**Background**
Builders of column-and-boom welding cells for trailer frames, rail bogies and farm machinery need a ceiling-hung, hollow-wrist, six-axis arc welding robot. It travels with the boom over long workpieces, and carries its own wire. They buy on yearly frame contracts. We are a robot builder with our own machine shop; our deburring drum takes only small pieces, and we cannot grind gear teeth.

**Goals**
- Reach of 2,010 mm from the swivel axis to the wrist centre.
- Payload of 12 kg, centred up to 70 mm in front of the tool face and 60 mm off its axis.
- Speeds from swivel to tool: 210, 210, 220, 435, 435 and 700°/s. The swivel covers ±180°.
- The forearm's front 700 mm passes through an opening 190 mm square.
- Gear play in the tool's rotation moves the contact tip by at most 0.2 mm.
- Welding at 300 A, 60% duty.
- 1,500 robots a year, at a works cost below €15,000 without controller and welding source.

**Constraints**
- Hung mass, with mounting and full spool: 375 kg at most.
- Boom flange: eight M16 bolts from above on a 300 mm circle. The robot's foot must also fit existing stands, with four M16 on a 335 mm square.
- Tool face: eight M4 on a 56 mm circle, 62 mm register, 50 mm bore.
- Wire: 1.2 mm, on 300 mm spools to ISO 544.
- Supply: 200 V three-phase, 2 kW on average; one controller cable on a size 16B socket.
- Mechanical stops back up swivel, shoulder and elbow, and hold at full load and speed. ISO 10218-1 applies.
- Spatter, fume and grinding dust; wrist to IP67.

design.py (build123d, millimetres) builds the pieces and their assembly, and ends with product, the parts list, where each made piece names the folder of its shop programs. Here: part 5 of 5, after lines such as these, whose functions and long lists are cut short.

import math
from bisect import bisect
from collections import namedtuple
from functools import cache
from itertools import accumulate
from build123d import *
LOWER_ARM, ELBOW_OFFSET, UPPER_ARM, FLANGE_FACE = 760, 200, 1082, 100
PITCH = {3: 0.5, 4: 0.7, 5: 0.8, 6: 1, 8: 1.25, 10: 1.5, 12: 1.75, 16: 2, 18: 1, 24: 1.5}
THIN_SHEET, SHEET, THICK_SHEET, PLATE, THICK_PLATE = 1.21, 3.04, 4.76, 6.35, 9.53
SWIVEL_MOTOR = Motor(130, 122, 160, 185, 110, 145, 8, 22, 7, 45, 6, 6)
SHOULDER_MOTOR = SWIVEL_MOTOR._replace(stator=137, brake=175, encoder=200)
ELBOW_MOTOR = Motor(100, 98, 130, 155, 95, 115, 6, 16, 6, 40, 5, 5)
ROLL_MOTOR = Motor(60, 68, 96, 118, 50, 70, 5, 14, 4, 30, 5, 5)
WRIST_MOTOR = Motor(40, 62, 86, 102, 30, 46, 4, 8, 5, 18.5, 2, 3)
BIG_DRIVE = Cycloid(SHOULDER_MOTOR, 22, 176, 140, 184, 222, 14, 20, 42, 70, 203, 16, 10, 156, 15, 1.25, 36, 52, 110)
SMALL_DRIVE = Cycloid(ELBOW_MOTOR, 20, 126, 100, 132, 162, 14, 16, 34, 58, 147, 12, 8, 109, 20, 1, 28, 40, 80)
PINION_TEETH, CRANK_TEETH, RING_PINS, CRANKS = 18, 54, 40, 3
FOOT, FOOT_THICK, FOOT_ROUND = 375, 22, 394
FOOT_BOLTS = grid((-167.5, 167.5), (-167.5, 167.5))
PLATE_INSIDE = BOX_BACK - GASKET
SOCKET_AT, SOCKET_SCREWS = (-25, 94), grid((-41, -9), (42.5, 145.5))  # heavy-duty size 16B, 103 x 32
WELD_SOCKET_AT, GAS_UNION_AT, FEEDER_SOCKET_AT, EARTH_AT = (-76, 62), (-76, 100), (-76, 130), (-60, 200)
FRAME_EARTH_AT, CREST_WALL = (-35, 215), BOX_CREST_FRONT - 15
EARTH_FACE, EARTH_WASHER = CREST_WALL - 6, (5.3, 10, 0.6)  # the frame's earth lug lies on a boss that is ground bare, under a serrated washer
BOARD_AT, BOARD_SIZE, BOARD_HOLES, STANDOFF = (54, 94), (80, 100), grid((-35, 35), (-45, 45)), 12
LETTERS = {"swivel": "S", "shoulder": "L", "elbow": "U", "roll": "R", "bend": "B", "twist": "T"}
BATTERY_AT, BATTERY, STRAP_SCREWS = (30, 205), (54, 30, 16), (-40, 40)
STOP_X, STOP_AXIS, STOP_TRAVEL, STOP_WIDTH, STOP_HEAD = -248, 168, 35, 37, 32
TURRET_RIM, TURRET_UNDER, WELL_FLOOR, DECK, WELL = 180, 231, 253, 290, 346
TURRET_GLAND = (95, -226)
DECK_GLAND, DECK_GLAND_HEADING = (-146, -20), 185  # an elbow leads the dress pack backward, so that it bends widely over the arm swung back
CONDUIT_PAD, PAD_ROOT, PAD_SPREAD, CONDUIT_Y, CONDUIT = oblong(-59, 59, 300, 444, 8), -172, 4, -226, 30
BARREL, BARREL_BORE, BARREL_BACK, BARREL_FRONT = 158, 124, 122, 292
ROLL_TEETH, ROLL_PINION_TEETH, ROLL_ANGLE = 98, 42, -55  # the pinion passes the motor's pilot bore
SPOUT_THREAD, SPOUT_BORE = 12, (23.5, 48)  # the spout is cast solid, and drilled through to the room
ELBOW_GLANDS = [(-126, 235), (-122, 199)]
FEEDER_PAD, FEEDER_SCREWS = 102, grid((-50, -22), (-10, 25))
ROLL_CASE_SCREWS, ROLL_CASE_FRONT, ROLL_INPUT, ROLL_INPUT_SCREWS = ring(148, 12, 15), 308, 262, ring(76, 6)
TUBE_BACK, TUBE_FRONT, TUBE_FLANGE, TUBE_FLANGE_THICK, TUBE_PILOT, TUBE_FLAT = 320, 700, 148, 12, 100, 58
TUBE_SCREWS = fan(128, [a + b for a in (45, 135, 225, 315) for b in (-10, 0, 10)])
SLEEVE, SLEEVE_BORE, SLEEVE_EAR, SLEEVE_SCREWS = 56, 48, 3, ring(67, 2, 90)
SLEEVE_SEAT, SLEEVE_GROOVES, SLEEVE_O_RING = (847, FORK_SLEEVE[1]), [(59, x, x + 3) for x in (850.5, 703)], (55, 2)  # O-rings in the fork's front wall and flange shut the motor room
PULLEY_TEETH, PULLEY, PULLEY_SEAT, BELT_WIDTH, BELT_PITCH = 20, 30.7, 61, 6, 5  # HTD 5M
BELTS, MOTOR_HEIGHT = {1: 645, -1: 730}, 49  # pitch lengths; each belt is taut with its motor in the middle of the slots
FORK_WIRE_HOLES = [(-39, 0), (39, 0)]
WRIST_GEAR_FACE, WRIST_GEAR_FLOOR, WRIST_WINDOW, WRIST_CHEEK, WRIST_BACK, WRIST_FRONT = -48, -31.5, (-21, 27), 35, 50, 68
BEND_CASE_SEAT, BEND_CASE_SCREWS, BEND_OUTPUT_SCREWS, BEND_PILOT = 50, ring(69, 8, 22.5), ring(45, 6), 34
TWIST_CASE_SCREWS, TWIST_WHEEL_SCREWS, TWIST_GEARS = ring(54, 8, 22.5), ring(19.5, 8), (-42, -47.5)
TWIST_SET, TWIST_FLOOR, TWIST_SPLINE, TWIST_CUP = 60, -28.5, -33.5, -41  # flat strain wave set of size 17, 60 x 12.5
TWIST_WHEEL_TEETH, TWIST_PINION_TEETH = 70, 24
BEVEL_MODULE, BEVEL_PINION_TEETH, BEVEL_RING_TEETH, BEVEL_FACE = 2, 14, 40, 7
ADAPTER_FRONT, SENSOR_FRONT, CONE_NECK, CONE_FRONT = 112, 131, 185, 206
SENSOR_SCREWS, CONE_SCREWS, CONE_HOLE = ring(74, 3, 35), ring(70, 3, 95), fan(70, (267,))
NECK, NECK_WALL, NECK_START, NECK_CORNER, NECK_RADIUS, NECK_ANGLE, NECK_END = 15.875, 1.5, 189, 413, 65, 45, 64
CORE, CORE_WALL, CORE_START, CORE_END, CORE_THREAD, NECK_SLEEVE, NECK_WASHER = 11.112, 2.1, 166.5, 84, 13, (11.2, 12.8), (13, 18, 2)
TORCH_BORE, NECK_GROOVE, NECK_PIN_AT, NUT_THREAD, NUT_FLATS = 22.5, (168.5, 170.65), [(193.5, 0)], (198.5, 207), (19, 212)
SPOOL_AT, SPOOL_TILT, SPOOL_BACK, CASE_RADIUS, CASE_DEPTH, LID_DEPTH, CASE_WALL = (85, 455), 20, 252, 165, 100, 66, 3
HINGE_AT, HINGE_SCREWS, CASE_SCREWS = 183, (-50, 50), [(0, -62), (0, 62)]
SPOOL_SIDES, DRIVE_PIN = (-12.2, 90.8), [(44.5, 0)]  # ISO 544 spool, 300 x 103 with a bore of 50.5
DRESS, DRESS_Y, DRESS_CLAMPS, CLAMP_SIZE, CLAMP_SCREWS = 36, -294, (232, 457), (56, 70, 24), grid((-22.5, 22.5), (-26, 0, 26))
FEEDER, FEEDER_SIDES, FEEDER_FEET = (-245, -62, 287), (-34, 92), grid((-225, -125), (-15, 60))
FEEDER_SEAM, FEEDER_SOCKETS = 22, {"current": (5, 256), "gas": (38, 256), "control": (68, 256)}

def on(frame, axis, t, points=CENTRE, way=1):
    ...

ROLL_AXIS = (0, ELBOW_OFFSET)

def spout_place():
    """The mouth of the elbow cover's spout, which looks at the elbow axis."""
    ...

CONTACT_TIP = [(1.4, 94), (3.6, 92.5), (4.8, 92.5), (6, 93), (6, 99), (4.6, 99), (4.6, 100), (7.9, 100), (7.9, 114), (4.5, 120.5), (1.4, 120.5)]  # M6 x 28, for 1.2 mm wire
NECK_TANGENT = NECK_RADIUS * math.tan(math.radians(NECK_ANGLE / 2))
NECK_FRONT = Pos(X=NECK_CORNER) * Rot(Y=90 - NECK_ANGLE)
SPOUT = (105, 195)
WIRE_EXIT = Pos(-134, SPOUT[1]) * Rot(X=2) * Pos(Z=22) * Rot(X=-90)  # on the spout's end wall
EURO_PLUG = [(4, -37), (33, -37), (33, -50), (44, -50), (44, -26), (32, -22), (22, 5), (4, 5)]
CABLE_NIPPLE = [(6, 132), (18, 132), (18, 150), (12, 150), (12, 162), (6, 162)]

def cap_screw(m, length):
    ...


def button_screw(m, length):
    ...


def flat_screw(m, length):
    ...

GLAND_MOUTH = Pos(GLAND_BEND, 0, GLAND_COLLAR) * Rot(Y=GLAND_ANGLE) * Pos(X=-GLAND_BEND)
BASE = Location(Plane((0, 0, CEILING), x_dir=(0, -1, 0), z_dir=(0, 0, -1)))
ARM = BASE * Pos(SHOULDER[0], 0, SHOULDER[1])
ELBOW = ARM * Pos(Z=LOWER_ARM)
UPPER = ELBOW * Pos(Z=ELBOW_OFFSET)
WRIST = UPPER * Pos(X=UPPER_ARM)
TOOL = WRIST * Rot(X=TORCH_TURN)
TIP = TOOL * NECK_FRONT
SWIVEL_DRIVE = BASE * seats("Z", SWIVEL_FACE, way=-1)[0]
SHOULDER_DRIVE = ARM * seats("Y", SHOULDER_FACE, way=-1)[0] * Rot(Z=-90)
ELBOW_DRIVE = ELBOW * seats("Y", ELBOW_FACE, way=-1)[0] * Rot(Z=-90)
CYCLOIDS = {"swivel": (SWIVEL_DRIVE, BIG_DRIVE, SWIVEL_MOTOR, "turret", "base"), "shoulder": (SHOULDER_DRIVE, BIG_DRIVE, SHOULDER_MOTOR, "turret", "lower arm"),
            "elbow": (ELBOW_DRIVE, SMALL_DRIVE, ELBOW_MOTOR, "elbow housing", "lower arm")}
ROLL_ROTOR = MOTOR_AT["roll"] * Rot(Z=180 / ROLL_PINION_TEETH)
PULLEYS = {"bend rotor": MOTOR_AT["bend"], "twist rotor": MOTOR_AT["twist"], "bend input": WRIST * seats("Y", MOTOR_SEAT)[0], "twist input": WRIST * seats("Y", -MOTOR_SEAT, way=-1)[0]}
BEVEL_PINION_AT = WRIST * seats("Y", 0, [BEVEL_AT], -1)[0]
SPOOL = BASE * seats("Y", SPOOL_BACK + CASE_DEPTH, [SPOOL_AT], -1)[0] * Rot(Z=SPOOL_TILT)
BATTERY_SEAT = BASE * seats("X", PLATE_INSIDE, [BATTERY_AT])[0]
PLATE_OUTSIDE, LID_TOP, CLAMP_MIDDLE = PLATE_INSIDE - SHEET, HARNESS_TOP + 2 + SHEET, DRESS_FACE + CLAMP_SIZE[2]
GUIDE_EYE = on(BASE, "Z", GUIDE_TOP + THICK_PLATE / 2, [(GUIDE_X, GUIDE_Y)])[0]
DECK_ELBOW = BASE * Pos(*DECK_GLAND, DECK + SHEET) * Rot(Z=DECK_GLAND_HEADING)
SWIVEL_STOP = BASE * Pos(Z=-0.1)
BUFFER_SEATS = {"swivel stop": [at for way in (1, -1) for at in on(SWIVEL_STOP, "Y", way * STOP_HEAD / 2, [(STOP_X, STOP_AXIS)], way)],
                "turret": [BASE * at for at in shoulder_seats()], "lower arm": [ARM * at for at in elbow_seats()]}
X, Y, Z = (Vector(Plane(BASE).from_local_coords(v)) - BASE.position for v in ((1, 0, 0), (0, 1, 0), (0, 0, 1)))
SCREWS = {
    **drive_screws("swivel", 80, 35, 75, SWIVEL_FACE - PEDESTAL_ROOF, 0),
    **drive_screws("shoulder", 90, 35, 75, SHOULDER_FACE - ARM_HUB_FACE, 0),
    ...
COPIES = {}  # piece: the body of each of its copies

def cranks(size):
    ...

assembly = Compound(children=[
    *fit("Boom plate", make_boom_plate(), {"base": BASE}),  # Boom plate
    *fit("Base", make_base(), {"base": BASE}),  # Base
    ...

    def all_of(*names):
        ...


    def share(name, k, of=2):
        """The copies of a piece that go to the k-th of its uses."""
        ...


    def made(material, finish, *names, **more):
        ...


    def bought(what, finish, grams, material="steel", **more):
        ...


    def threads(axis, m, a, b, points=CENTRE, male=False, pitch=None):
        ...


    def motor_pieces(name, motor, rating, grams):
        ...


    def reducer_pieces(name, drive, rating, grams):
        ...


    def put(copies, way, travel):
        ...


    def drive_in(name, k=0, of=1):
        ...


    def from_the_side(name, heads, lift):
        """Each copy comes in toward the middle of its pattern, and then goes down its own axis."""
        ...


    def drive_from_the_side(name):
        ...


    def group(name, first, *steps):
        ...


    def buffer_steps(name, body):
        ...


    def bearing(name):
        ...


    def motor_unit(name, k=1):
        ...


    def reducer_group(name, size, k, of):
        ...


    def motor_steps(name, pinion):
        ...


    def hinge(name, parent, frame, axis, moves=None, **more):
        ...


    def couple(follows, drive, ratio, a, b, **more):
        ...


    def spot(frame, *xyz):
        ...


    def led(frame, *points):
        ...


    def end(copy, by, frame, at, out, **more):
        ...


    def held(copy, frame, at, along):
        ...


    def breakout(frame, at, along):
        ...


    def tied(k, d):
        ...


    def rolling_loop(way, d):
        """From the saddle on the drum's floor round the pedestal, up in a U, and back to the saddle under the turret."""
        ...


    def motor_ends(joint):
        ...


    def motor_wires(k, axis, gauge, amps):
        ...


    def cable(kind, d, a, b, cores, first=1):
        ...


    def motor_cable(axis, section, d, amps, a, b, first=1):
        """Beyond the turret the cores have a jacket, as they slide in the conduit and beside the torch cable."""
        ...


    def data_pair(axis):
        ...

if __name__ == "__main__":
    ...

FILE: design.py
    def encoder_cable(axis, a, b):
        return cable("3x2x0.08 screened robot cable", 3.5, a, b, [("+5V", 0.1), ("GND", 0.1), ("VBAT", 0.001), ("GND", 0.001), *data_pair(axis), ("FG", 0)])

    def wrist_links(way, mate):
        """One side of the four plug pairs in the elbow's side box, at which the wrist harness comes off."""
        return {name: {"body": "elbow housing", "by": plug, "at": spot(ELBOW, 251, -156 + 15 * k, 197), "out": Z * -way, "row": Y, "keyed": "labelled", "mates": f"{mate}.{name}"}
                for k, (name, plug) in enumerate(LINKS.items())}

    WRIST_PLUGS = {"power": "Micro-Fit 2x3", "encoder": "Micro-Fit 2x4"}
    LINKS = {f"{axis} {use} link": plug for axis in "BT" for use, plug in WRIST_PLUGS.items()}
    COLOURS = "white brown green yellow grey pink blue red black violet grey-pink red-blue white-green brown-green".split()  # DIN 47100
    MOTORS = {"swivel": ("Swivel", 1, SWIVEL_MOTOR), "shoulder": ("Shoulder", 1, SHOULDER_MOTOR), "elbow": ("Elbow", 1, ELBOW_MOTOR), "roll": ("Roll", 1, ROLL_MOTOR),
              "bend": ("Wrist", 1, WRIST_MOTOR), "twist": ("Wrist", 2, WRIST_MOTOR)}
    ELBOW_SPOUT, SPOOL_EXIT = ELBOW * spout_place(), SPOOL * WIRE_EXIT
    WELD_AMPS = 230  # 300 A at 60% duty heats as this does without end
    BLUE = "#0b4fc4 paint"
    STANDARDS = {cap_screw: "ISO4762", button_screw: "ISO7380", flat_screw: "ISO10642"}
    PAINTED_OVER = ("Blanking", "Shoulder case", "Elbow case", "Harness lid", "Conduit cap", "Elbow cover", "Roll case", "Tube", "Fork", "Retainer")
    PLATED = ("Earth", "Frame earth", "Keeper")
    PINIONS = {"swivel": "Big pinion-1", "shoulder": "Big pinion-2", "elbow": "Elbow pinion-1"}
    REDUCERS = {"swivel": ("Big", 0, 2), "shoulder": ("Big", 1, 2), "elbow": ("Elbow", 0, 1)}
    MAIN_AXES = {"swivel": Z, "shoulder": Y, "elbow": -Y}
    bodies = {}
    for piece, homes in COPIES.items():
        for copy, home in zip(all_of(piece), homes):
            bodies.setdefault(home, []).append(copy)

    product = {
        "name": "Six-axis arc welding robot, 2010 mm reach, ceiling hung",
        "yearly": 1500,
        "pieces": {
            **made("cast iron", BLUE, "Base"),
            **made("ductile iron", BLUE, "Turret", "Lower arm"),
            **made("aluminium A356", BLUE, "Conduit cap", "Elbow housing", "Elbow cover", "Arm tube", "Fork", "Left fork cover", "Right fork cover", "Wrist body"),  # the foundry treats the links to T6
            **made("aluminium A356", BLUE, "Roll cover", "Wrist gear cover", "Bearing retainer"),
            **made("aluminium 6061-T6", "aluminium", "Pulley", "Torch cone"),
            **made("mild steel S235", "light grey paint", "Boom plate"),
            **made("mild steel S235", BLUE, "Connector plate", "Harness lid", "Deck cover", "Tube cover", "Stop keeper", "Swivel buffer", "Shoulder buffer", "Shoulder rear buffer", "Elbow buffer"),
            **made("mild steel S235", "black paint", "Spool bracket", "Feeder bracket", "Dress bracket"),
            **made("mild steel S235", "zinc steel", "Motor plate", "Clamp plate", "Pulley washer", "Battery strap"),
            **made("case-hardening steel 16MnCr5", "steel", "Big pinion", "Elbow pinion", "Bevel pinion", "Bevel ring"),
            **made("alloy steel 42CrMo4", "steel", "Roll pinion", "Roll shaft", "Twist shaft", "Twist wheel", "Twist pinion", "Pivot"),
            **made("alloy steel 42CrMo4", "blackened steel", "Tool flange", "Swivel stop"),
            **made("acetal (POM)", "black plastic", "Roll sleeve", "Fork sleeve"),
            **made("phenolic laminate", "#0a6fc0 plastic", "Torch bush", threads=threads("X", 24, 209, 196)),
            **made("phenolic laminate", "black plastic", "Adapter"),
            **made("phenolic laminate", "black plastic", "Wrist bush"),  # a fine cotton weave, as for bearing cages, which grows with heat as the wrist body does
            **made("phenolic laminate", "black plastic", "Nozzle insulator", threads=threads("Z", 18, 71, 88)),  # a glass-filled grade that bears the nozzle's heat
            **made("brass C360", "chrome", "Neck seat", threads=threads("X", 12, 150, 165)),
            **made("brass C360", "chrome", "Neck nut", threads=threads("X", 24, *NUT_THREAD[::-1], male=True)),
            **made("brass C360", "brass", "Neck plug", "Neck ferrule"),

            **made("copper", "copper", "Neck core", set=True, threads=[{"male": False, "d": 8, "pitch": PITCH[8], "from": spot(NECK_FRONT, 0, 0, CORE_END), "to": spot(NECK_FRONT, 0, 0, CORE_END - CORE_THREAD)}]),
            **made("brass C260", "brass", "Neck", set=True),
            **made("brass C360", "brass", "Nozzle holder", threads=threads("Z", 18, 82, 73, male=True)),
            **made("brass C360", "brass", "Diffuser", threads=threads("Z", 8, 81.5, 73, male=True)),
            **made("copper", "copper", "Nozzle"),
            **made("PP", "#55657a plastic", "Spool case", "Spool lid"),
            **made("rubber NBR", "black rubber", "Plate gasket", "Cover gasket", "Elbow gasket"),
            **made("FR4", "green", "Encoder board"),
            **motor_pieces("Swivel", SWIVEL_MOTOR, "1.3 kW 8.3 N m 11 A", 9200),
            **motor_pieces("Shoulder", SHOULDER_MOTOR, "1.8 kW 11.5 N m 16 A", 11000),
            **motor_pieces("Elbow", ELBOW_MOTOR, "850 W 5.4 N m 7.5 A", 6000),
            **motor_pieces("Roll", ROLL_MOTOR, "400 W 1.27 N m 2.5 A", 1700),
            **motor_pieces("Wrist", WRIST_MOTOR, "150 W 0.48 N m 1.6 A", 800),
            **reducer_pieces("Big", BIG_DRIVE, 1225, 13900),
            **reducer_pieces("Elbow", SMALL_DRIVE, 412, 6300),
            "Roll reducer case": bought(ROLL_UNIT := "large-bore strain wave reducer size 40, built to order: wave bearing 75x100, bore 58, 30:1, 54 N m, with sealed crossed roller bearing, "
                                                     "a locating input bearing, and a radial shaft seal on a hardened and ground track at its bore", BLUE, 1900),
            "Input bearing inner ring": bought(ROLL_UNIT, "steel", 100), "Input bearing outer ring": bought(ROLL_UNIT, "steel", 170), "Input circlip": bought(ROLL_UNIT, "blackened steel", 60),
            "Roll reducer bore seal": bought(ROLL_UNIT, "black rubber", 22, "rubber FKM"), "Roll shaft seal": bought("radial shaft seal 65x80x8", "black rubber", 22, "rubber FKM"),
            "Roll reducer output": bought(ROLL_UNIT, BLUE, 1300, threads=threads("X", 5, TUBE_BACK, 309, TUBE_SCREWS) + threads("X", 3, 323, 315, SLEEVE_SCREWS)),
            "Roll wave generator": bought(ROLL_UNIT, "steel", 750, threads=threads("X", 3, ROLL_INPUT, ROLL_INPUT + 9, ROLL_INPUT_SCREWS)),
            "Bend reducer case": bought(BEND_UNIT := "strain wave reducer size 17, 80:1, 29 N m, with input shaft and sealed crossed roller bearing", "steel", 280),
            "Bend reducer output": bought(BEND_UNIT, "steel", 220, threads=threads("Y", 4, WRIST_CHEEK, 43, BEND_OUTPUT_SCREWS)),
            "Bend wave generator": bought(BEND_UNIT, "steel", 80, threads=threads("Z", 3, WRIST_MOTOR.tip, WRIST_MOTOR.tip - 9)),
            "Twist reducer case": bought(TWIST_UNIT := "flat strain wave reducer set size 17, 50:1, 11 N m, with hexagon hub, dowel holes and tapped clamp ring", "steel", 48),
            "Twist reducer output": bought(TWIST_UNIT, "steel", 22, threads=threads("Y", 3, TWIST_CUP, -37, TWIST_WHEEL_SCREWS)),
            "Twist wave generator": bought(TWIST_UNIT, "steel", 42),
            "Wheel bearing inner ring": bought("ball bearing 6710 C3 50x62x6", "steel", 13), "Wheel bearing outer ring": bought("ball bearing 6710 C3 50x62x6", "steel", 22),
            "Thrust washer": bought("PTFE-lined steel thrust washer ISO 6525, 38x62x1.5", "steel", 21), "Wrist grease plug": {"bought": "ISO4026 M6x6"},
            "Pinion shim": bought("shim ring 5x8, 0.3 to 0.7 thick as fitted", "steel", 0.1), "Heel shim": bought("shim ring 6x10, 0.3 to 0.7 thick as fitted", "steel", 0.2),
            "Ring shim": bought("shim ring 70x75, 0.3 to 0.7 thick as fitted", "steel", 2.2),
            "Roll bearing inner ring": bought("sealed ball bearing 6813-2RS 65x85x10", "steel", 45),
            "Roll bearing outer ring": bought("sealed ball bearing 6813-2RS 65x85x10", "steel", 85),
            "Flange bearing inner ring": bought("crossed roller bearing RA7008 70x86x8", "steel", 35),
            "Flange bearing outer ring": bought("crossed roller bearing RA7008 70x86x8", "steel", 65),
            **{f"{name} bearing {part} ring": {"bought": f"BEARING {size}"} for name, size in (("Pivot", 6804), ("Shaft", 688), ("Pinion", 625), ("Generator", 625), ("Heel", 626)) for part in ("inner", "outer")},  # with lip seals, 2RS
            "Flange seal": bought("radial shaft seal 75x81x2.8", "black rubber", 3, "rubber FKM"),
            "Bend belt": bought(f"toothed belt HTD {BELTS[1]}-{BELT_PITCH}M-{BELT_WIDTH}", "black rubber", 14, "rubber CR"),
            "Twist belt": bought(f"toothed belt HTD {BELTS[-1]}-{BELT_PITCH}M-{BELT_WIDTH}", "black rubber", 16, "rubber CR"),
            "Pulley spacer": bought("spacer ring 8x10x2", "steel", 0.4), "Twist key": bought("parallel key DIN 6885 A 2x2x10", "steel", 0.3),
            "Base dowel": {"bought": "ISO2338 12x40"}, "Roll cover dowel": {"bought": "ISO2338 4x16"}, "Gear cover dowel": {"bought": "ISO2338 3x10"},
            "Base diamond pin": bought("hardened and ground diamond dowel pin 12x40, shank m6, head 18 long", "steel", 31),
            "Elbow dowel": bought("hardened and ground diamond dowel pin 8x16, shank m6, head 8 long", "steel", 5.4),
            "Tube diamond pin": bought("hardened and ground diamond dowel pin 5x12, shank m6, head 6 long", "steel", 1.6),
            "Tube dowel": {"bought": "ISO2338 5x12"}, "Twist case dowel": {"bought": "ISO2338 3x8"}, "Torch dowel": {"bought": "ISO2338 4x12"},
            "Elbow carrier washer": {"bought": "ISO7089 M8"},  # 300 HV
            "Anchor washer": {"bought": "ISO7089 M16"}, "Hinge nut": {"bought": "ISO4032 M3"}, "Socket nut": {"bought": "ISO4032 M4"}, "Earth nut": {"bought": "ISO4032 M5"},
            "Case nut": {"bought": "ISO4032 M6"}, "Earth washer": bought("serrated lock washer DIN 6798 A 5.3", "zinc steel", 0.3),
            "Sleeve O-ring": {"bought": f"ORING {SLEEVE_O_RING[0]}x{SLEEVE_O_RING[1]}", "material": "rubber FKM"},
            "Neck sleeve": bought("braided glass insulating sleeve 11.2x12.8, 550 C", "white fabric", 11, "fabric"),
            "Neck washer": bought("ceramic insulating washer 13x18x2", "white plastic", 0.9, "ceramic"),
            "Adapter insert": bought("threaded insert M4 in M6, 10 long", "steel", 1.2, threads=threads("Z", 6, 0, -10, male=True) + threads("Z", 4, 0, -10)),
            "Neck O-ring": {"bought": "ORING 10.8x1.5", "material": "rubber FKM"}, "Bush pin": {"bought": "ISO2338 4x8"},
            "Bore seal": bought("quad ring for slow turning 49.3x2", "black rubber", 0.9, "rubber FKM"),
            "Case washer": bought("large washer ISO 7093 M6, 6.4x18x1.6", "zinc steel", 2.8),
            "Grease plug": bought("socket screw plug M10x1 DIN 906", BLUE, 4, threads=threads("Z", 10, 0, -8, male=True, pitch=1)),
            "Base socket": bought("heavy-duty modular connector socket 16B, with 40 A, 16 A and signal inserts", "grey paint", 420, "aluminium"),
            "Welding socket": bought("welding current panel socket 50-70, 400 A", "black plastic", 110, "brass", threads=threads("Z", 24, 0, -15, male=True, pitch=1.5)),
            "Gas union": bought("bulkhead union M14x1 for 6 mm hose", "brass", 35, "brass", threads=threads("Z", 14, 0, -15, male=True, pitch=1)),
            "Feeder socket": bought("M17 8-pole panel socket 160 V 7 A, M20x1.5", "chrome", 45, "brass", threads=threads("Z", 20, 0, -15, male=True, pitch=1.5)),
            **{f"Locknut M{m}": bought(f"locknut M{m}x{pitch:g}", "chrome", grams, "brass", threads=threads("Z", m, 0, 4, pitch=pitch))
               for m, pitch, grams in ((12, 1.5, 3), (14, 1, 3), (20, 1.5, 6), (24, 1.5, 11), (25, 1.5, 10), (32, 1.5, 11))},
            "Conduit fitting": bought("conduit fitting M25x1.5", "black plastic", 18, "PA6", threads=threads("Z", 25, 0, -9, male=True, pitch=1.5)),
            "Dress fitting": bought("conduit elbow fitting 90 degrees M32x1.5", "black plastic", 44, "PA6", threads=threads("Z", 32, 0, -9, male=True, pitch=1.5)),
            "Elbow gland": bought("split cable gland M25x1.5 with slit insert", "black plastic", 16, "PA6", threads=threads("Z", 25, 0, -9, male=True, pitch=1.5)),
            "Wire gland": bought("cable gland M12x1.5", "black plastic", 4, "PA6", threads=threads("Z", 12, 0, -9, male=True, pitch=1.5)),
            "Tie saddle": bought("cable tie saddle with M6 stud", "black plastic", 8, "PA6", threads=threads("Z", 6, 0, -9, male=True)),
            "Standoff": bought("hexagon spacer M3x12, tapped through", "brass", 2, "brass", threads=threads("Z", 3, 0, STANDOFF)),
            "Battery": bought("encoder backup battery pack 3.6 V, primary cells with fuse and leads", "white plastic", 45, "PVC"),
            "Dress clamp half": bought("pipe clamp half for 36 mm conduit", "black plastic", 55, "PP"),
            "Wire feeder": bought("four-roll robot wire feeder 42 V with gas valve, Euro socket and insulated feet", "#c0281e plastic", 5200,
                                  threads=threads("Z", 6, FEEDER_PAD + PLATE, FEEDER_PAD + PLATE + 12, FEEDER_FEET) + threads("X", 33, -37, -55, [ROLL_AXIS], True, 2)),
            "Euro plug": bought("Euro central torch plug with M33x2 nut, 400 A", "black plastic", 120, "brass", threads=threads("X", 33, -50, -37, pitch=2)),
            "Cable nipple": bought("torch cable crimp nipple M12", "brass", 45, "brass", threads=threads("X", 12, 150, 162, male=True)),
            "Fork grommet": bought("slit two-way sealing grommet for a 16 mm hole, for cables of 4.6 and 3.5", "black rubber", 3.5, "rubber NBR"),
            "Shock sensor": bought("hollow torch shock sensor, 24 V break contact", "blackened steel", 260, "aluminium", threads=threads("X", 4, SENSOR_FRONT, SENSOR_FRONT - 10, CONE_SCREWS)),
            "Contact tip": bought("contact tip M6 for 1.2 mm wire", "copper", 9, "copper", threads=threads("Z", 6, 98, 93, male=True)),
            "Wire spool": bought("spool S300 with 15 kg of 1.2 mm welding wire", "copper", 15700),
            "Spool hub axle": bought(SPOOL_HUB := "insulating spool hub for ISO 544 spools, with adjustable friction brake, drive pin and hand nut", "zinc steel", 320, threads=threads("Z", 10, CASE_DEPTH, CASE_DEPTH - 24)),
            "Spool hub": bought(SPOOL_HUB, "black plastic", 240, "PA6", threads=threads("Z", 50, SPOOL_SIDES[0] + 4, -30, male=True, pitch=3)),
            "Spool hub nut": bought("hand nut M50x3 of the spool hub", "black plastic", 42, "PA6", threads=threads("Z", 50, SPOOL_SIDES[0], SPOOL_SIDES[0] - 16, pitch=3)),
            "Hinge fixed leaf": bought("friction torque hinge 116 mm, 2.5 N m", "black paint", 55), "Hinge moving leaf": bought("friction torque hinge 116 mm, 2.5 N m", "black paint", 45),
            **{name: {"bought": f"{STANDARDS[kind]} M{m}x{length}", "finish": BLUE if name.startswith(PAINTED_OVER) else "zinc steel" if name.startswith(PLATED) else "blackened steel"}
               for name, (kind, m, length, _) in SCREWS.items()},
        },
        "bodies": bodies,
        "joins": [
            *[[a, b, "press"] for a, b in [
                *zip(all_of("Big lip seal", "Elbow lip seal"), all_of("Big reducer carrier", "Elbow reducer carrier")),
                *[(pin, host) for name, host in (("Base dowel", "Boom plate-1"), ("Roll cover dowel", "Elbow housing-1"), ("Elbow dowel", "Elbow housing-1"), ("Gear cover dowel", "Wrist body-1"),
                                                 ("Twist case dowel", "Wrist body-1"), ("Fork grommet", "Fork-1"), ("Base diamond pin", "Boom plate-1")) for pin in all_of(name)],
                *zip(all_of("Tube diamond pin", "Tube dowel", "Torch dowel"), all_of("Arm tube", "Fork", "Tool flange", "Adapter", "Torch cone")),
                ("Roll bearing inner ring-1", "Roll shaft-1"), ("Roll shaft seal-1", "Roll cover-1"), ("Pivot bearing outer ring-1", "Wrist gear cover-1"),
                ("Shaft bearing inner ring-1", "Twist shaft-1"), ("Shaft bearing outer ring-1", "Pivot-1"), ("Generator bearing outer ring-1", "Wrist body-1"),
                ("Wheel bearing inner ring-1", "Twist wheel-1"), ("Wheel bearing outer ring-1", "Wrist body-1"), ("Wrist bush-1", "Wrist body-1"),
                *[(c, "Bevel pinion-1") for c in all_of("Pinion bearing inner ring", "Heel bearing inner ring", "Twist pinion")],
                ("Flange seal-1", "Bearing retainer-1"),
                ("Torch bush-1", "Torch cone-1"), ("Neck seat-1", "Torch bush-1"), ("Bush pin-1", "Torch cone-1")]],
            ["Thrust washer-1", "Wrist gear cover-1", "glue"],
            *[[cover, housing, "glue"] for cover, housing in (("Roll cover-1", "Elbow housing-1"), ("Roll reducer case-1", "Elbow housing-1"), ("Bend reducer case-1", "Fork-1"),
                                                              ("Pivot-1", "Fork-1"), ("Wrist gear cover-1", "Wrist body-1"))],  # liquid sealant between screwed faces
            ["Nozzle insulator-1", "Nozzle-1", "crimp"],  # the bead in the nozzle's skirt isn't drawn
            *[[a, b, "solder"] for a, b in (("Nozzle holder-1", "Neck-1"), ("Neck ferrule-1", "Neck-1"), ("Neck plug-1", "Neck core-1"))],  # silver brazed by flame
        ],
        # The ranges are the controller's. Buffers back up swivel, shoulder and elbow within 2 degrees past each end.
        "joints": [
            hinge("swivel", "base", SWIVEL_DRIVE, Z, "turret", range=[-180, 180]),
            hinge("shoulder", "turret", SHOULDER_DRIVE, Y, "lower arm", range=[-105, 124]),
            hinge("elbow", "lower arm", ELBOW_DRIVE, -Y, "elbow housing", range=[-86, 160]),
            hinge("roll", "elbow housing", UPPER * Pos(X=ROLL_CASE_FRONT), -X, "upper arm", range=[-150, 150]),
            hinge("bend", "upper arm", WRIST, -Y, "wrist", range=[-135, 90]),
            hinge("twist", "wrist", WRIST * Pos(X=WRIST_FRONT), -X, "flange", range=[-210, 210]),
            *[hinge(f"{name} rotor", carrier, at, MAIN_AXES[name]) for name, (at, _, _, carrier, _) in CYCLOIDS.items()],
            *[hinge(name, CYCLOIDS[name.split()[0]][3], at, MAIN_AXES[name.split()[0]]) for size in (BIG_DRIVE, SMALL_DRIVE) for name, at in cranks(size).items()],
            hinge("roll shaft", "elbow housing", UPPER * Pos(X=BARREL_BACK), -X), hinge("roll rotor", "elbow housing", ROLL_ROTOR, -X),
            *[hinge(name, "wrist" if name == "twist input" else "upper arm", at, -Y) for name, at in PULLEYS.items()],  # the twist input runs in the fork's pivot, but its turns count from the wrist
            hinge("twist wheel", "wrist", WRIST * Pos(Y=TWIST_GEARS[0]), -Y), hinge("twist pinion", "wrist", BEVEL_PINION_AT * Pos(Z=-TWIST_GEARS[0]), -Y),
            {"name": "swivel stop", "type": "slide", "on": "base", "moves": "swivel stop", "at": spot(SWIVEL_STOP, STOP_X, 0, STOP_AXIS), "axis": Y, "range": [-STOP_TRAVEL, STOP_TRAVEL]},
            hinge("spool", "turret", SPOOL, Y, holds_by=["Spool hub axle-1", "Spool hub-1"]),
            hinge("spool lid", "turret", SPOOL * Pos(X=HINGE_AT), SPOOL.y_axis.direction, range=[0, 180], holds_by=["Hinge fixed leaf-1", "Hinge moving leaf-1"]),
        ],
        "stops": [{"joint": "spool lid", "at": 180, "between": ["Spool lid-1", "Spool case-1"]},
                  *[{"joint": "swivel stop", "at": way * STOP_TRAVEL, "between": [buffer, "Base-1"]} for way, buffer in zip((1, -1), all_of("Swivel buffer"))]],
        "couples": [
            *[couple(f"{name} crank {k + 1}", name, RING_PINS if name == "shoulder" else -RING_PINS, crank, share(f"{size} reducer main bearing", *use)[1], unit=True)
              for name, (size, *use) in REDUCERS.items() for k, crank in enumerate(share(f"{size} reducer crank", *use))],
            *[couple(f"{name} rotor", f"{name} crank 1", -CRANK_TEETH / PINION_TEETH, PINIONS[name], share(f"{size} reducer crank", *use)[0]) for name, (size, *use) in REDUCERS.items()],
            couple("roll shaft", "roll", -30, "Roll wave generator-1", "Roll reducer output-1", unit=True),
            couple("roll rotor", "roll shaft", -ROLL_TEETH / ROLL_PINION_TEETH, "Roll pinion-1", "Roll shaft-1"),
            couple("bend input", "bend", -80, "Bend wave generator-1", "Bend reducer output-1", unit=True),
            {"follows": "bend rotor", "drive": "bend input", "between": ["Pulley-1", "Pulley-3"], "belt": "Bend belt-1"},
            couple("twist pinion", "twist", BEVEL_RING_TEETH / BEVEL_PINION_TEETH, "Bevel pinion-1", "Bevel ring-1"),
            couple("twist wheel", "twist pinion", -TWIST_PINION_TEETH / TWIST_WHEEL_TEETH, "Twist wheel-1", "Twist pinion-1"),
            couple("twist input", "twist wheel", -50, "Twist wave generator-1", "Twist reducer output-1", unit=True),
            {"follows": "twist rotor", "drive": "twist input", "between": ["Pulley-2", "Pulley-4"], "belt": "Twist belt-1"},
        ],
        "drives": [{"joint": joint, "by": motor_unit(*motor)[:2], "rated": rated, "peak": peak, "speed": speed, "brake": True, **({"with": "bend"} if joint == "twist" else {})}
                   for joint, motor, rated, peak, speed in (("swivel", ("Swivel",), 800, 1800, 210), ("shoulder", ("Shoulder",), 1170, 2500, 210), ("elbow", ("Elbow",), 410, 1000, 220),
                                                            ("roll", ("Roll",), 54, 100, 435), ("bend", ("Wrist", 1), 26, 56, 435), ("twist", ("Wrist", 2), 10, 21, 700))],
        "tools": [{"on": "Tool flange-1", "at": (TOOL * Pos(X=FLANGE_FACE)).position, "payload_kg": 12}],
        "order": [
            {"put": ["Base-1"]}, put(all_of("Tie saddle")[:2], Z, 200),
            reducer_group("swivel", *REDUCERS["swivel"]), put("@swivel reducer", Z, 120), drive_in("Swivel case screw"), put(all_of("Grease plug")[:2], -Z, 140),
            put("Earth washer", -X, 35), drive_in("Frame earth screw"),
            group("turret", "Turret-1", put(all_of("Tie saddle")[2:4], -Z, 70), put(all_of("Tie saddle")[4:6], Z, 70), *[drive_in("Blanking screw", k, 2) for k in (0, 1)]),
            group("swivel stop", "Swivel stop-1", *buffer_steps("Swivel", "swivel stop")), put("@swivel stop", Z, 110), put("Stop keeper", Z, 70), drive_in("Keeper screw"),
            put("@turret", Z, 120), drive_in("Swivel carrier screw"),
            motor_steps("swivel", PINIONS["swivel"])[0], {"put": ["@swivel motor"], "path": [Z * 100, X * -35, Z * 60, X * -300]}, drive_in("Swivel motor screw"),
            reducer_group("shoulder", *REDUCERS["shoulder"]), put("@shoulder reducer", -Y, 250), drive_in("Shoulder carrier screw"),
            *motor_steps("shoulder", PINIONS["shoulder"]),
            *[step for name, at in zip(("Shoulder buffer", "Shoulder rear buffer"), BUFFER_SEATS["turret"])
              for step in (put(name, at.z_axis.direction, 20), drive_in(f"{name} screw") | {"travel": 60})],
            put("Lower arm-1", -Y, 200), drive_in("Shoulder case screw"), *buffer_steps("Elbow", "lower arm"),
            reducer_group("elbow", *REDUCERS["elbow"]), put("@elbow reducer", Y, 80), drive_in("Elbow case screw"), put(all_of("Grease plug")[2:6], -Y, 30),
            group("elbow housing", "Elbow housing-1", put("Elbow dowel", -Y, 50)), put("@elbow housing", Y, 130), put("Elbow carrier washer", Y, 70), drive_in("Elbow carrier screw"),
            *motor_steps("elbow", PINIONS["elbow"]), put(all_of("Grease plug")[6:], Y, 30),
            group("roll shaft", "Roll shaft-1", put(bearing("Roll"), -X, 30)),
            group("roll reducer", all_of("Roll reducer case", "Roll reducer output", "Roll wave generator", "Roll reducer bore seal", "Input circlip") + bearing("Input"),
                  put("@roll shaft", -X, 20), *from_the_side("Roll shaft screw", *SCREWS["Roll shaft screw"][3].values(), 20)),
            put("@roll reducer", X, 200), drive_in("Roll case screw"), put("Roll cover dowel", -X, 20), put("Elbow gland", -X, 20),
            group("roll cover", "Roll cover-1", put("Roll shaft seal", -X, 30)), put("@roll cover", -X, 30), drive_in("Roll cover screw"),
            group("roll motor", motor_unit("Roll"), put("Roll pinion", X, 30), drive_in("Roll pinion screw")),
            put("@roll motor", -X, 45), drive_in("Roll motor screw"), put("Tie saddle-7", -X, 20), put("Tie saddle-8", Z, 20),
            put("Roll sleeve", X, 240), drive_in("Sleeve screw", 0, 2),
            group("arm tube", "Arm tube-1", put("Tube diamond pin", -X, 15)), put("@arm tube", X, 30), *drive_from_the_side("Tube root screw"),
            group("fork", "Fork-1", put("Sleeve O-ring", X, 40), put("Fork sleeve", -X, 180), drive_in("Sleeve screw", 1, 2), put("Fork grommet", -X, 60), put("Tube dowel", -X, 15)),
            put("@fork", X, 60), *drive_from_the_side("Fork screw"),
            group("tool flange", "Tool flange-1", put("Torch dowel-1", X, 15)),
            group("flange", "Bearing retainer-1", put("Flange seal", X, 10), put(bearing("Flange"), -X, 15),
                  put("@tool flange", X, 20), put("Bore seal", X, 25), put("Ring shim", -X, 15), put("Bevel ring", -X, 30), drive_in("Bevel ring screw")),
            group("bevel pinion", "Bevel pinion-1", put("Twist pinion", -Y, 20), put("Pinion shim", Y, 15), put("Heel shim", -Y, 15), put(bearing("Pinion"), Y, 10), put(bearing("Heel"), -Y, 10)),
            group("twist wheel", "Twist wheel-1", put(bearing("Wheel"), Y, 15)),
            group("gear cover", "Wrist gear cover-1", put(bearing("Pivot"), -Y, 15), put("Thrust washer", Y, 10)),
            # The wrist body is warmed to 80 C, so that the wheel's bearing drops into its seat with no force on the balls.
            group("wrist", "Wrist body-1", put(bearing("Generator"), -Y, 30), put("Twist case dowel", -Y, 30), put("Wrist grease plug-1", Y, 10),
                  put(all_of("Twist reducer case", "Twist reducer output", "Twist wave generator"), -Y, 25), drive_in("Twist case screw"), put("@bevel pinion", -Y, 30),
                  put("@twist wheel", -Y, 20), drive_in("Twist wheel screw"), put("Gear cover dowel", -Y, 15), put("@gear cover", -Y, 15), drive_in("Gear cover screw"),
                  put("Wrist bush", X, 30), put("@flange", X, 45), drive_in("Retainer screw"), put("Wrist grease plug-2", Z, 10)),
            put("@wrist", X, 120),
            put(all_of("Bend reducer case", "Bend reducer output", "Bend wave generator"), Y, 45), drive_in("Bend case screw"), drive_in("Bend output screw"),
            group("twist shaft", "Twist shaft-1", put(bearing("Shaft"), -Y, 25)), group("pivot", "Pivot-1", put("@twist shaft", Y, 30)),
            put("@pivot", -Y, 45), drive_in("Pivot screw"), put("Pulley spacer", -Y, 20), {"put": ["Twist key-1"], "path": [X * 2, Y * -20]},
            *[step for k, (name, way) in enumerate((("bend", Y), ("twist", -Y))) for step in (
                group(f"{name} motor", motor_unit("Wrist", k + 1), put(f"Motor plate-{k + 1}", way, 25), drive_in("Wrist motor screw", k, 2)),
                put(f"@{name} motor", way, 125), drive_in("Motor plate screw", k, 2), put(all_of("Pulley")[k::2], way, 20), put(f"{name.capitalize()} belt", way, 15),
                put(all_of("Pulley washer")[k::2], way, 10), put(all_of("Pulley screw")[k::2], way, 15))],
            group("adapter", "Adapter-1", put("Adapter insert", X, 15), put("Torch dowel-2", X, 15)),
            put("@adapter", X, 15), drive_in("Adapter screw"), put("Shock sensor", X, 15), drive_in("Sensor screw"),
            group("torch mount", "Torch cone-1", put("Torch bush", X, 50), put("Neck seat", X, 70), put("Bush pin", -TOOL.y_axis.direction, 15),
                  put("Neck O-ring", X, 45), put("Cable nipple", -X, 40), put("Torch dowel-3", -X, 15)),
            put("@torch mount", X, 20), drive_in("Cone screw"),
            group("nozzle", "Nozzle-1", put("Nozzle insulator", -TIP.z_axis.direction, 25)),
            # Core and neck get their ends brazed on apart. Sleeve, washer and neck are slid along the core while all are straight, and they are then bent as one.
            group("neck core", "Neck core-1", put("Neck plug", -X, 60)),
            group("neck tube", "Neck-1", put("Neck nut", -X, 60), put("Neck ferrule", -X, 60), put("Nozzle holder", TIP.z_axis.direction, 60)),
            group("neck", "@neck core", {"put": ["Neck sleeve-1"], "along": "Neck core-1"}, *[{"put": [copy], "along": "Neck sleeve-1"} for copy in ("Neck washer-1", "@neck tube")],
                  *[put(name, TIP.z_axis.direction, 60) for name in ("Diffuser", "Contact tip", "@nozzle")]),
            put("@neck", X, 50),
            put("Feeder bracket", -X, 80), drive_in("Feeder bracket screw"), group("feeder", "Wire feeder-1", put("Euro plug", X, 20)), put("@feeder", Z, 100), drive_in("Feeder screw"),
            group("connector plate", "Connector plate-1", put("Base socket", -X, 20), drive_in("Socket screw"), put("Socket nut", X, 15), put(all_of("Welding socket", "Gas union", "Feeder socket"), -X, 25),
                  put(all_of("Locknut M24", "Locknut M14", "Locknut M20"), X, 20), put("Standoff", X, 10), drive_in("Standoff screw"), put("Encoder board", X, 10), drive_in("Board screw"),
                  put("Battery", X, 10), put("Battery strap", X, 25), drive_in("Strap screw"), drive_in("Earth screw"), put("Earth nut", -X, 15)),
            group("harness lid", "Harness lid-1", put("Conduit fitting-1", Z, 15), put("Locknut M25", -Z, 12)),
            group("deck cover", "Deck cover-1", put("Dress fitting", Z, 15), put("Locknut M32", -Z, 12)),
            group("elbow cover", "Elbow cover-1", put("Conduit fitting-2", ELBOW_SPOUT.z_axis.direction, 15)),
            put("Plate gasket", -X, 10), put("@connector plate", -X, 40), drive_in("Connector plate screw"),
            put("@harness lid", -Y, 80), drive_in("Harness lid screw"), put("@deck cover", Z, 30), drive_in("Deck screw"),
            put("Conduit cap", -Y, 10), drive_in("Conduit cap screw"), put("Elbow gasket", -Y, 10), put("@elbow cover", -Y, 30), drive_in("Elbow cover screw"),
            put("Tube cover", -Y, 30), drive_in("Tube cover screw"),
            put("Dress bracket", -X, 30), drive_in("Dress bracket screw"), put(all_of("Dress clamp half")[:2], X, 30),
            put(all_of("Dress clamp half")[2:], X, 30), put("Clamp plate", X, 10), drive_in("Dress clamp screw"),
            *[step for k, (name, way) in enumerate((("Left", Y), ("Right", -Y))) for step in (put(f"Cover gasket-{k + 1}", way, 20), put(f"{name} fork cover", way, 20), drive_in("Fork cover screw", k, 2))],
            group("boom plate", "Boom plate-1", put("Base dowel", Z, 30), put("Base diamond pin", Z, 30)), put("@boom plate", -Z, 40),
            *from_the_side("Anchor washer", on(BASE, "Z", FOOT_THICK, FOOT_BOLTS), 5), *drive_from_the_side("Anchor bolt"),
            group("spool holder", "Spool bracket-1", put("Spool case", Y, 120), put("Case washer", Y, 10), drive_in("Spool case screw"), put("Case nut", -Y, 10),
                  put(all_of("Spool hub axle", "Spool hub"), Y, 140), drive_in("Spindle screw"),
                  put("Wire gland-1", SPOOL_EXIT.z_axis.direction, 15), put("Wire gland-2", Z, 15), put("Locknut M12", -SPOOL_EXIT.z_axis.direction, 12),
                  put(all_of("Hinge fixed leaf", "Hinge moving leaf"), -Y, 120), put("Spool lid", Y, 80), drive_in("Hinge screw"), put("Hinge nut", -Y, 10)),
            put("@spool holder", Y, 100), drive_in("Spool bracket screw"), put("Wire spool", Y, 130), put("Spool hub nut", Y, 25),
        ],
        # Supplies, all from the controller and the welding source in their own cabinets, by way of the connector plate:
        #   200 V three-phase from one servo amplifier an axis: S 11 A, L 16 A, U 7.5 A, R 2.5 A, B and T 1.6 A, and 2.3 times that for a second, on the motor and wrist harnesses
        #   24 V 0.5 A from one brake output an axis, on the same plugs; the brakes close without current
        #   5 V 0.6 A to the encoder board, which feeds the six encoders and backs them up from the 3.6 V battery; one screened cable each
        #   FG: each screen has its own pin in every plug, and is earthed through the board's plated holes, its standoffs and the connector plate
        #   welding current, shielding gas, 42 V 3 A for the feeder, 5 V for its tacho and 24 V for its gas valve and the shock sensor, on the dress pack and the torch cable
        # The stop buttons on pendant and cabinet, and the shock sensor's break contact, cut the amplifiers and the brake outputs. The arm has no fan.
        "harnesses": [
            # Every lead of the connector plate lies in a bow, so that the plate comes 150 mm off and turns over, for the battery, the board and the terminals.
            # Both loops are laid and tied in the open drum. The turret is then held above it, and their upper ends are tied to it and led up through its slot as it comes down.
            {"name": "Motor harness", "after": "Frame earth screw-1",
             "ends": {"controller": end("Connector plate-1", "heavy-duty 72", BASE, (PLATE_OUTSIDE + 12, *SOCKET_AT), X, drawn="Base socket-1", amps=40),
                      "earth": end("Earth screw-1", "ring M5", BASE, (PLATE_INSIDE, *EARTH_AT), -Z, row=X),
                      "frame": end("Frame earth screw-1", "ring M5", BASE, (EARTH_FACE, *FRAME_EARTH_AT), -Z, row=-X, after="Frame earth screw-1"),
                      "feed": {"board": "Encoder board-1", "ref": "J1"},
                      **{f"{axis} board": {"board": "Encoder board-1", "ref": f"J{k + 2}", "keyed": "labelled"} for k, axis in enumerate(LETTERS.values())},
                      **{name: plug for joint in (*CYCLOIDS, "roll") for name, plug in motor_ends(joint).items()}, **wrist_links(1, "Wrist harness")},
             "holds": {"board fan": breakout(BASE, (-236, 38, 92), X - Y * 0.8), "box": breakout(BASE, (-186, -42, 112), X * 2 - Y + Z),
                       "floor": tied(2, 20.5), "roof": tied(4, 20.5), "well": breakout(BASE, (-138, 22, 258), Z), "well right": tied(5, 16), "well left": tied(6, 12),
                       "turret fan": breakout(BASE, (-45, 160, 330), Z),
                       "lid": held("Conduit fitting-1", BASE, (*TURRET_GLAND, LID_TOP + 8), Z),
                       "arm": held("Conduit cap-1", ARM, (0, CONDUIT_Y, 372), Z),
                       "spout": held("Conduit fitting-2", ELBOW_SPOUT, (0, 0, 8), ELBOW_SPOUT.z_axis.direction),
                       "side box": breakout(ELBOW_SPOUT, (0, 0, -SPOUT_BORE[1]), ELBOW_SPOUT.z_axis.direction), "gland": held("Elbow gland-1", ELBOW, (122, *ELBOW_GLANDS[0]), X),
                       "cover": tied(7, 12), "motor fan": breakout(UPPER, (56, 135, 50), Y - Z * 0.7 - X)},
             "runs": [["controller", 130, "box"], ["controller", 125, *led(BASE, (-290, -38, 125), (-305, -55, 160)), "earth"],
                      ["controller", 260, *led(BASE, (-290, -18, 128), (-300, 10, 162), (-298, -20, 176), (-300, -70, 160), (-296, -40, 160)), "frame"],
                      ["feed", 90, "board fan"], *[[f"{axis} board", 80, "board fan"] for axis in LETTERS.values()], ["board fan", 100, "box"],
                      {"via": ["box", 260, *led(BASE, (-152, -36, 155), (-150, 10, 150), (-147, 42, 80)), "floor", 832, *rolling_loop(1, 20.5), "roof", 87, *led(BASE, (-142, 42, 217)), "well"], "cover": "spiral"},
                      {"via": ["well", 125, *led(BASE, (-128, 48, 278)), "well left", 105, *led(BASE, (-45, 135, 282)), "turret fan"], "cover": "braid"},
                      {"via": ["turret fan", 115, *led(BASE, (-30, 182, 364), (0, 170, 356)), "S power"], "cover": "braid"},
                      {"via": ["turret fan", 245, *led(BASE, (-60, 130, 430), (-35, 90, 500)), "L power"], "cover": "braid"},
                      ["turret fan", 150, *led(BASE, (-25, 155, 400)), "S encoder"], ["turret fan", 245, *led(BASE, (-40, 165, 450), (5, 157, 503)), "L encoder"],
                      {"via": ["well", 92, *led(BASE, (-118, 0, 278)), "well right", 335, *led(BASE, (-70, -115, 276), (-20, -170, 284), (55, -218, 282), (88, -226, 296)), "lid"], "cover": "braid"},
                      {"via": ["lid", 555, *led(ARM, (-45, CONDUIT_Y, -50), (-12, CONDUIT_Y, 80), (2, CONDUIT_Y, 220)), "arm", 545,
                               *led(ARM, (-5, CONDUIT_Y, 540), (0, -212, 680), (55, -192, 800)), "spout"], "cover": "conduit 23"},
                      ["spout", 57, "side box"], *[["side box", length, *led(ELBOW, (205, -160, 150)), name] for name, length in zip(LINKS, (125, 130, 135, 145))],
                      {"via": ["side box", 190, *led(ELBOW, (182, -168, 175), (195, -145, 215), (165, -126, 235)), "gland", 160, *led(UPPER, (84, -90, 55)), "cover", 148,
                               *led(UPPER, (82, 80, 68)), "motor fan", 72, "R power"], "cover": "braid"},
                      {"via": ["motor fan", 400, *led(ELBOW, (-30, 165, 130), (-130, 115, 40), (-145, 80, 5)), "U power"], "cover": "braid"},
                      ["motor fan", 135, *led(UPPER, (20, 150, 15)), "R encoder"], ["motor fan", 370, *led(ELBOW, (-40, 175, 120), (-125, 150, 35)), "U encoder"]],
             "wires": [*motor_wires(0, "S", 14, 11), *motor_wires(1, "L", 12, 16),
                       ["PE", "controller.71", "frame.1", "4 mm2 green-yellow"], ["PE", "controller.72", "earth.1", "4 mm2 green-yellow"]],

             "cables": [motor_cable("U", 0.75, 6.3, 7.5, "controller", "U power", 13), motor_cable("R", 0.25, 4.6, 2.5, "controller", "R power", 19),
                        *[motor_cable(axis, 0.25, 4.6, 1.6, "controller", f"{axis} power link", first) for axis, first in (("B", 25), ("T", 31))],
                        cable("7x2x0.14 screened cable", 5.5, "controller", "feed", [("PG5V", 0.6), ("GND", 0.6), *(core for axis in LETTERS.values() for core in data_pair(axis)), ("FG", 0)], 49),
                        *[encoder_cable(axis, f"{axis} board", f"{axis} encoder" + " link" * (axis in "BT")) for axis in LETTERS.values()]]},
            # A braid keeps the torch cable from chafing the wrist's cables in the roll axis.
            {"name": "Wrist harness", "after": "Motor plate screw-3",
             "ends": {**wrist_links(-1, "Motor harness"), **motor_ends("bend"), **motor_ends("twist")},
             "holds": {"side box": breakout(ELBOW, (175, *ELBOW_GLANDS[1]), X), "gland": held("Elbow gland-2", ELBOW, (122, *ELBOW_GLANDS[1]), X),
                       **{f"{axis} grommet": held(f"Fork grommet-{k + 1}", UPPER, (TUBE_FRONT + 3, *at), X) for k, (axis, at) in enumerate(zip("BT", FORK_WIRE_HOLES))}},
             "runs": [*[[name, length, *led(ELBOW, (225, -130, 243)), "side box"] for name, length in zip(LINKS, (135, 125, 130, 130))],
                      ["side box", 54, "gland"],
                      *[{"via": ["gland", 810, *led(UPPER, (72, -105, -3 - way * 5), (52, -62, -6 - way * 5), (76, -22, -10 - way * 5), (200, way * 10 - 3, -12), (340, way * 14, -9), (600, way * 32, 0)),
                                 f"{axis} grommet"], "cover": "braid"} for axis, way in (("B", -1), ("T", 1))],
                      ["B grommet", 134, "B power"], ["B grommet", 124, "B encoder"], ["T grommet", 79, "T power"], ["T grommet", 91, "T encoder"]],
             "cables": [lead for axis in "BT" for lead in (motor_cable(axis, 0.25, 4.6, 1.6, f"{axis} power link", f"{axis} power"), encoder_cable(axis, f"{axis} encoder link", f"{axis} encoder"))]},
            {"name": "Battery lead", "after": "Strap screw-1",
             "ends": {"pack": end("Battery-1", "lead", BATTERY_SEAT, (16, -BATTERY[1] / 2, 7), -Z, row=Y, pitch=3), "board": {"board": "Encoder board-1", "ref": "J8"}},
             "runs": [["pack", 80, *led(BASE, (-300, 46, 165), (-290, 46, 146)), "board"]],
             "wires": [["CELL1", "pack.1", "board.1", "AWG24 red", 0.01], ["GND", "pack.2", "board.2", "AWG24 black", 0.01]]},
            {"name": "Dress pack", "after": "Frame earth screw-1",
             "ends": {"current in": end("Welding socket-1", "screw", BASE, (PLATE_INSIDE + 12, *WELD_SOCKET_AT), X, amps=400, mm2=70, after="Locknut M24-1"),
                      "gas in": end("Gas union-1", "fitting", BASE, (PLATE_INSIDE + 12, *GAS_UNION_AT), X),
                      "control in": end("Connector plate-1", "M17 8", BASE, (PLATE_INSIDE + 12, *FEEDER_SOCKET_AT), X, drawn="Feeder socket-1"),
                      "current": end("Wire feeder-1", "screw", ELBOW, (FEEDER[1], *FEEDER_SOCKETS["current"]), X, amps=400, mm2=70),
                      "gas": end("Wire feeder-1", "fitting", ELBOW, (FEEDER[1], *FEEDER_SOCKETS["gas"]), X),
                      "control": end("Wire feeder-1", "M17 8", ELBOW, (FEEDER[1], *FEEDER_SOCKETS["control"]), X, row=Y, fitted_in_place=True)},
             "holds": {"box": breakout(BASE, (-243, -5, 54), X + Y * 3), "floor": tied(1, 21.5), "roof": tied(3, 21.5),
                       "deck": held("Dress fitting-1", DECK_ELBOW * GLAND_MOUTH, (0, 0, 11), (DECK_ELBOW * GLAND_MOUTH).z_axis.direction),
                       **{f"clamp {k + 1}": held(f"Dress clamp half-{k + 3}", ARM, (CLAMP_MIDDLE, DRESS_Y, z), Z) for k, z in enumerate(DRESS_CLAMPS)},
                       "elbow": tied(8, 22), "feeder fan": breakout(ELBOW, (88, -22, 312), Y - X * 1.5)},
             "runs": [["current in", 110, "box"], ["gas in", 125, "box"], ["control in", 140, "box"],
                      {"via": ["box", 245, *led(BASE, (-197, 32, 50), (-152, -5, 44)), "floor", 845, *rolling_loop(-1, 21.5), "roof", 192, *led(BASE, (-143, -32, 232), (*DECK_GLAND, DECK)), "deck"], "cover": "braid"},
                      {"via": ["deck", 1850, *led(BASE, (-330, -60, 365), (-385, -55, 540), (-310, -55, 850), (-250, -76, 1020), (-230, -172, 1105), (-215, -253, 1080),
                                                  (-200, -330, 950), (-180, -344, 730), (-100, -335, 585), (40, -310, 575)), "clamp 1", 226, "clamp 2"], "cover": "conduit 27"},
                      {"via": ["clamp 2", 780, *led(ELBOW, (-36, -292, -150), (10, -285, 60), (100, -265, 230), (150, -205, 288)), "elbow", 150, "feeder fan"], "cover": "sleeve"},
                      ["feeder fan", 165, "current"], ["feeder fan", 175, "gas"], ["feeder fan", 160, "control"]],
             "wires": [["WELD", "current in.1", "current.1", "70 mm2 silicone flex black", WELD_AMPS]],
             "cables": [{"kind": "PU hose 6x4", "d": 6, "from": "gas in", "to": "gas"},
                        cable("8x0.5 robot cable", 7.6, "control in", "control", [("FEED+", 3), ("FEED-", 3), ("+24V", 0.5), ("VALVE", 0.4), ("SHOCK", 0.02), ("TACHO_5V", 0.05), ("TACHO", 0.02), ("TACHO_0V", 0.05)])]},
            {"name": "Torch cable", "after": "Feeder screw-1",
             "ends": {"feeder": end("Euro plug-1", "mould", UPPER, (EURO_PLUG[-2][1], 0, 0), X, row=Y, pitch=1, amps=400, mm2=70, fitted_in_place=True),
                      "neck": end("Cable nipple-1", "mould", TOOL, (CABLE_NIPPLE[0][1], 0, 0), -X, amps=400, mm2=70, after="Cable nipple-1"),
                      "sensor": end("Shock sensor-1", "spring", TOOL, (ADAPTER_FRONT - 3, 0, 17.5), -X, row=TOOL.y_axis.direction, pitch=2.5, after="Shock sensor-1")},
             "holds": {"flange": breakout(TOOL, (85, 0, 0), X)},
             "runs": [{"via": ["feeder", 1190, *led(UPPER, (200, 0, 5), (500, 0, 12), (750, 0, 4), (980, 0, -8)), "flange", 47, "neck"], "cover": "sleeve"}, ["flange", 38, "sensor"]],
             "wires": [["WELD", "feeder.1", "neck.1", "70 mm2 silicone flex black", WELD_AMPS],
                       ["+24V", "feeder.2", "sensor.1", "AWG26 PTFE brown", 0.02], ["SHOCK", "feeder.3", "sensor.2", "AWG26 PTFE white", 0.02]],
             "cables": [{"kind": "PU hose 6x4", "d": 6, "from": "feeder", "to": "neck"}]},  # one coaxial cable: copper round the gas hose, with the wire's liner inside it
            # From the bracket's eye the wire's conduit hangs in a free loop behind the arm, long enough for the whole ranges of shoulder and elbow
            {"name": "Wire conduit",
             "ends": {"eye": end("Wire gland-2", "fitting", GUIDE_EYE, (0, 0, 14), Z), "inlet": end("Wire feeder-1", "fitting", UPPER, (FEEDER[0], 0, 0), -X)},
             "runs": [["eye", 2000, *led(BASE, (-260, 320, 930), (-620, 260, 1050), (-770, 160, 1330), (-520, 50, 1520)), "inlet"]],
             "cables": [{"kind": "grey PA hose 5x2", "d": 5, "from": "eye", "to": "inlet"}]},
        ],
        "cables": [
            # The welding wire leaves the spool, and runs in an insulating conduit from the case to the bracket's eye
            {"d": 1.2, "finish": "copper", "through": [["turret", spot(SPOOL_EXIT, -2, 0, -SPOUT[1]), SPOOL_EXIT.z_axis.direction], ["turret", SPOOL_EXIT.position, SPOOL_EXIT.z_axis.direction]]},
            {"d": 5, "finish": "grey plastic", "through": [["turret", SPOOL_EXIT.position, SPOOL_EXIT.z_axis.direction], ["turret", spot(SPOOL_EXIT, 0, 0, 14), SPOOL_EXIT.z_axis.direction],
                                                           *[["turret", spot(GUIDE_EYE, 0, 0, z), Z] for z in (-THICK_PLATE, 14)]]},
            # The torch cable's steel spiral liner goes on through the neck to the contact tip, with the gas round it
            {"d": 3.2, "finish": "steel", "through": [*[["flange", spot(TOOL, x, 0, 0), X] for x in (CABLE_NIPPLE[0][1], NECK_CORNER - NECK_TANGENT)],
                                                      *[["flange", spot(TIP, 0, 0, z), TIP.z_axis.direction] for z in (NECK_TANGENT, CONTACT_TIP[1][1])]]},
        ],
        "show": [
            {"move": {"swivel": -30, "shoulder": 50, "elbow": 46, "roll": -20, "bend": 50, "twist": 30}, "seconds": 1.4},
            {"move": {"swivel": 30, "shoulder": 50, "elbow": 46, "roll": 20, "bend": 50, "twist": -30}, "seconds": 2.4, "steady": True},
            {"move": {"swivel": 45, "shoulder": 10, "elbow": 0, "roll": 60, "bend": -70, "twist": -90}, "seconds": 1.3},
            {"move": {"swivel": 0, "shoulder": 0, "elbow": 0, "roll": 0, "bend": 0, "twist": 0}, "seconds": 1},
        ],
        "stands": False,
        "mounted": ["Boom plate-1"],
        # 262 kg of robot; by estimate 47 kg of boom plate and 30 kg of spool, feeder, torch and dress pack
        "spec": {"grams": 339000, "volts": 200, "watts": 2000, "mates": [["Base-1", "holes 335"], ["Boom plate-1", "PCD 300"], ["Tool flange-1", "PCD 56"]],
                 "flows": [{"of": "argon", "bar": 0.5, "in": spot(TOOL, CABLE_NIPPLE[0][1] + 2, 0, 0), "out": spot(TIP, 5, 0, 122), "bore": 2}]},
    }
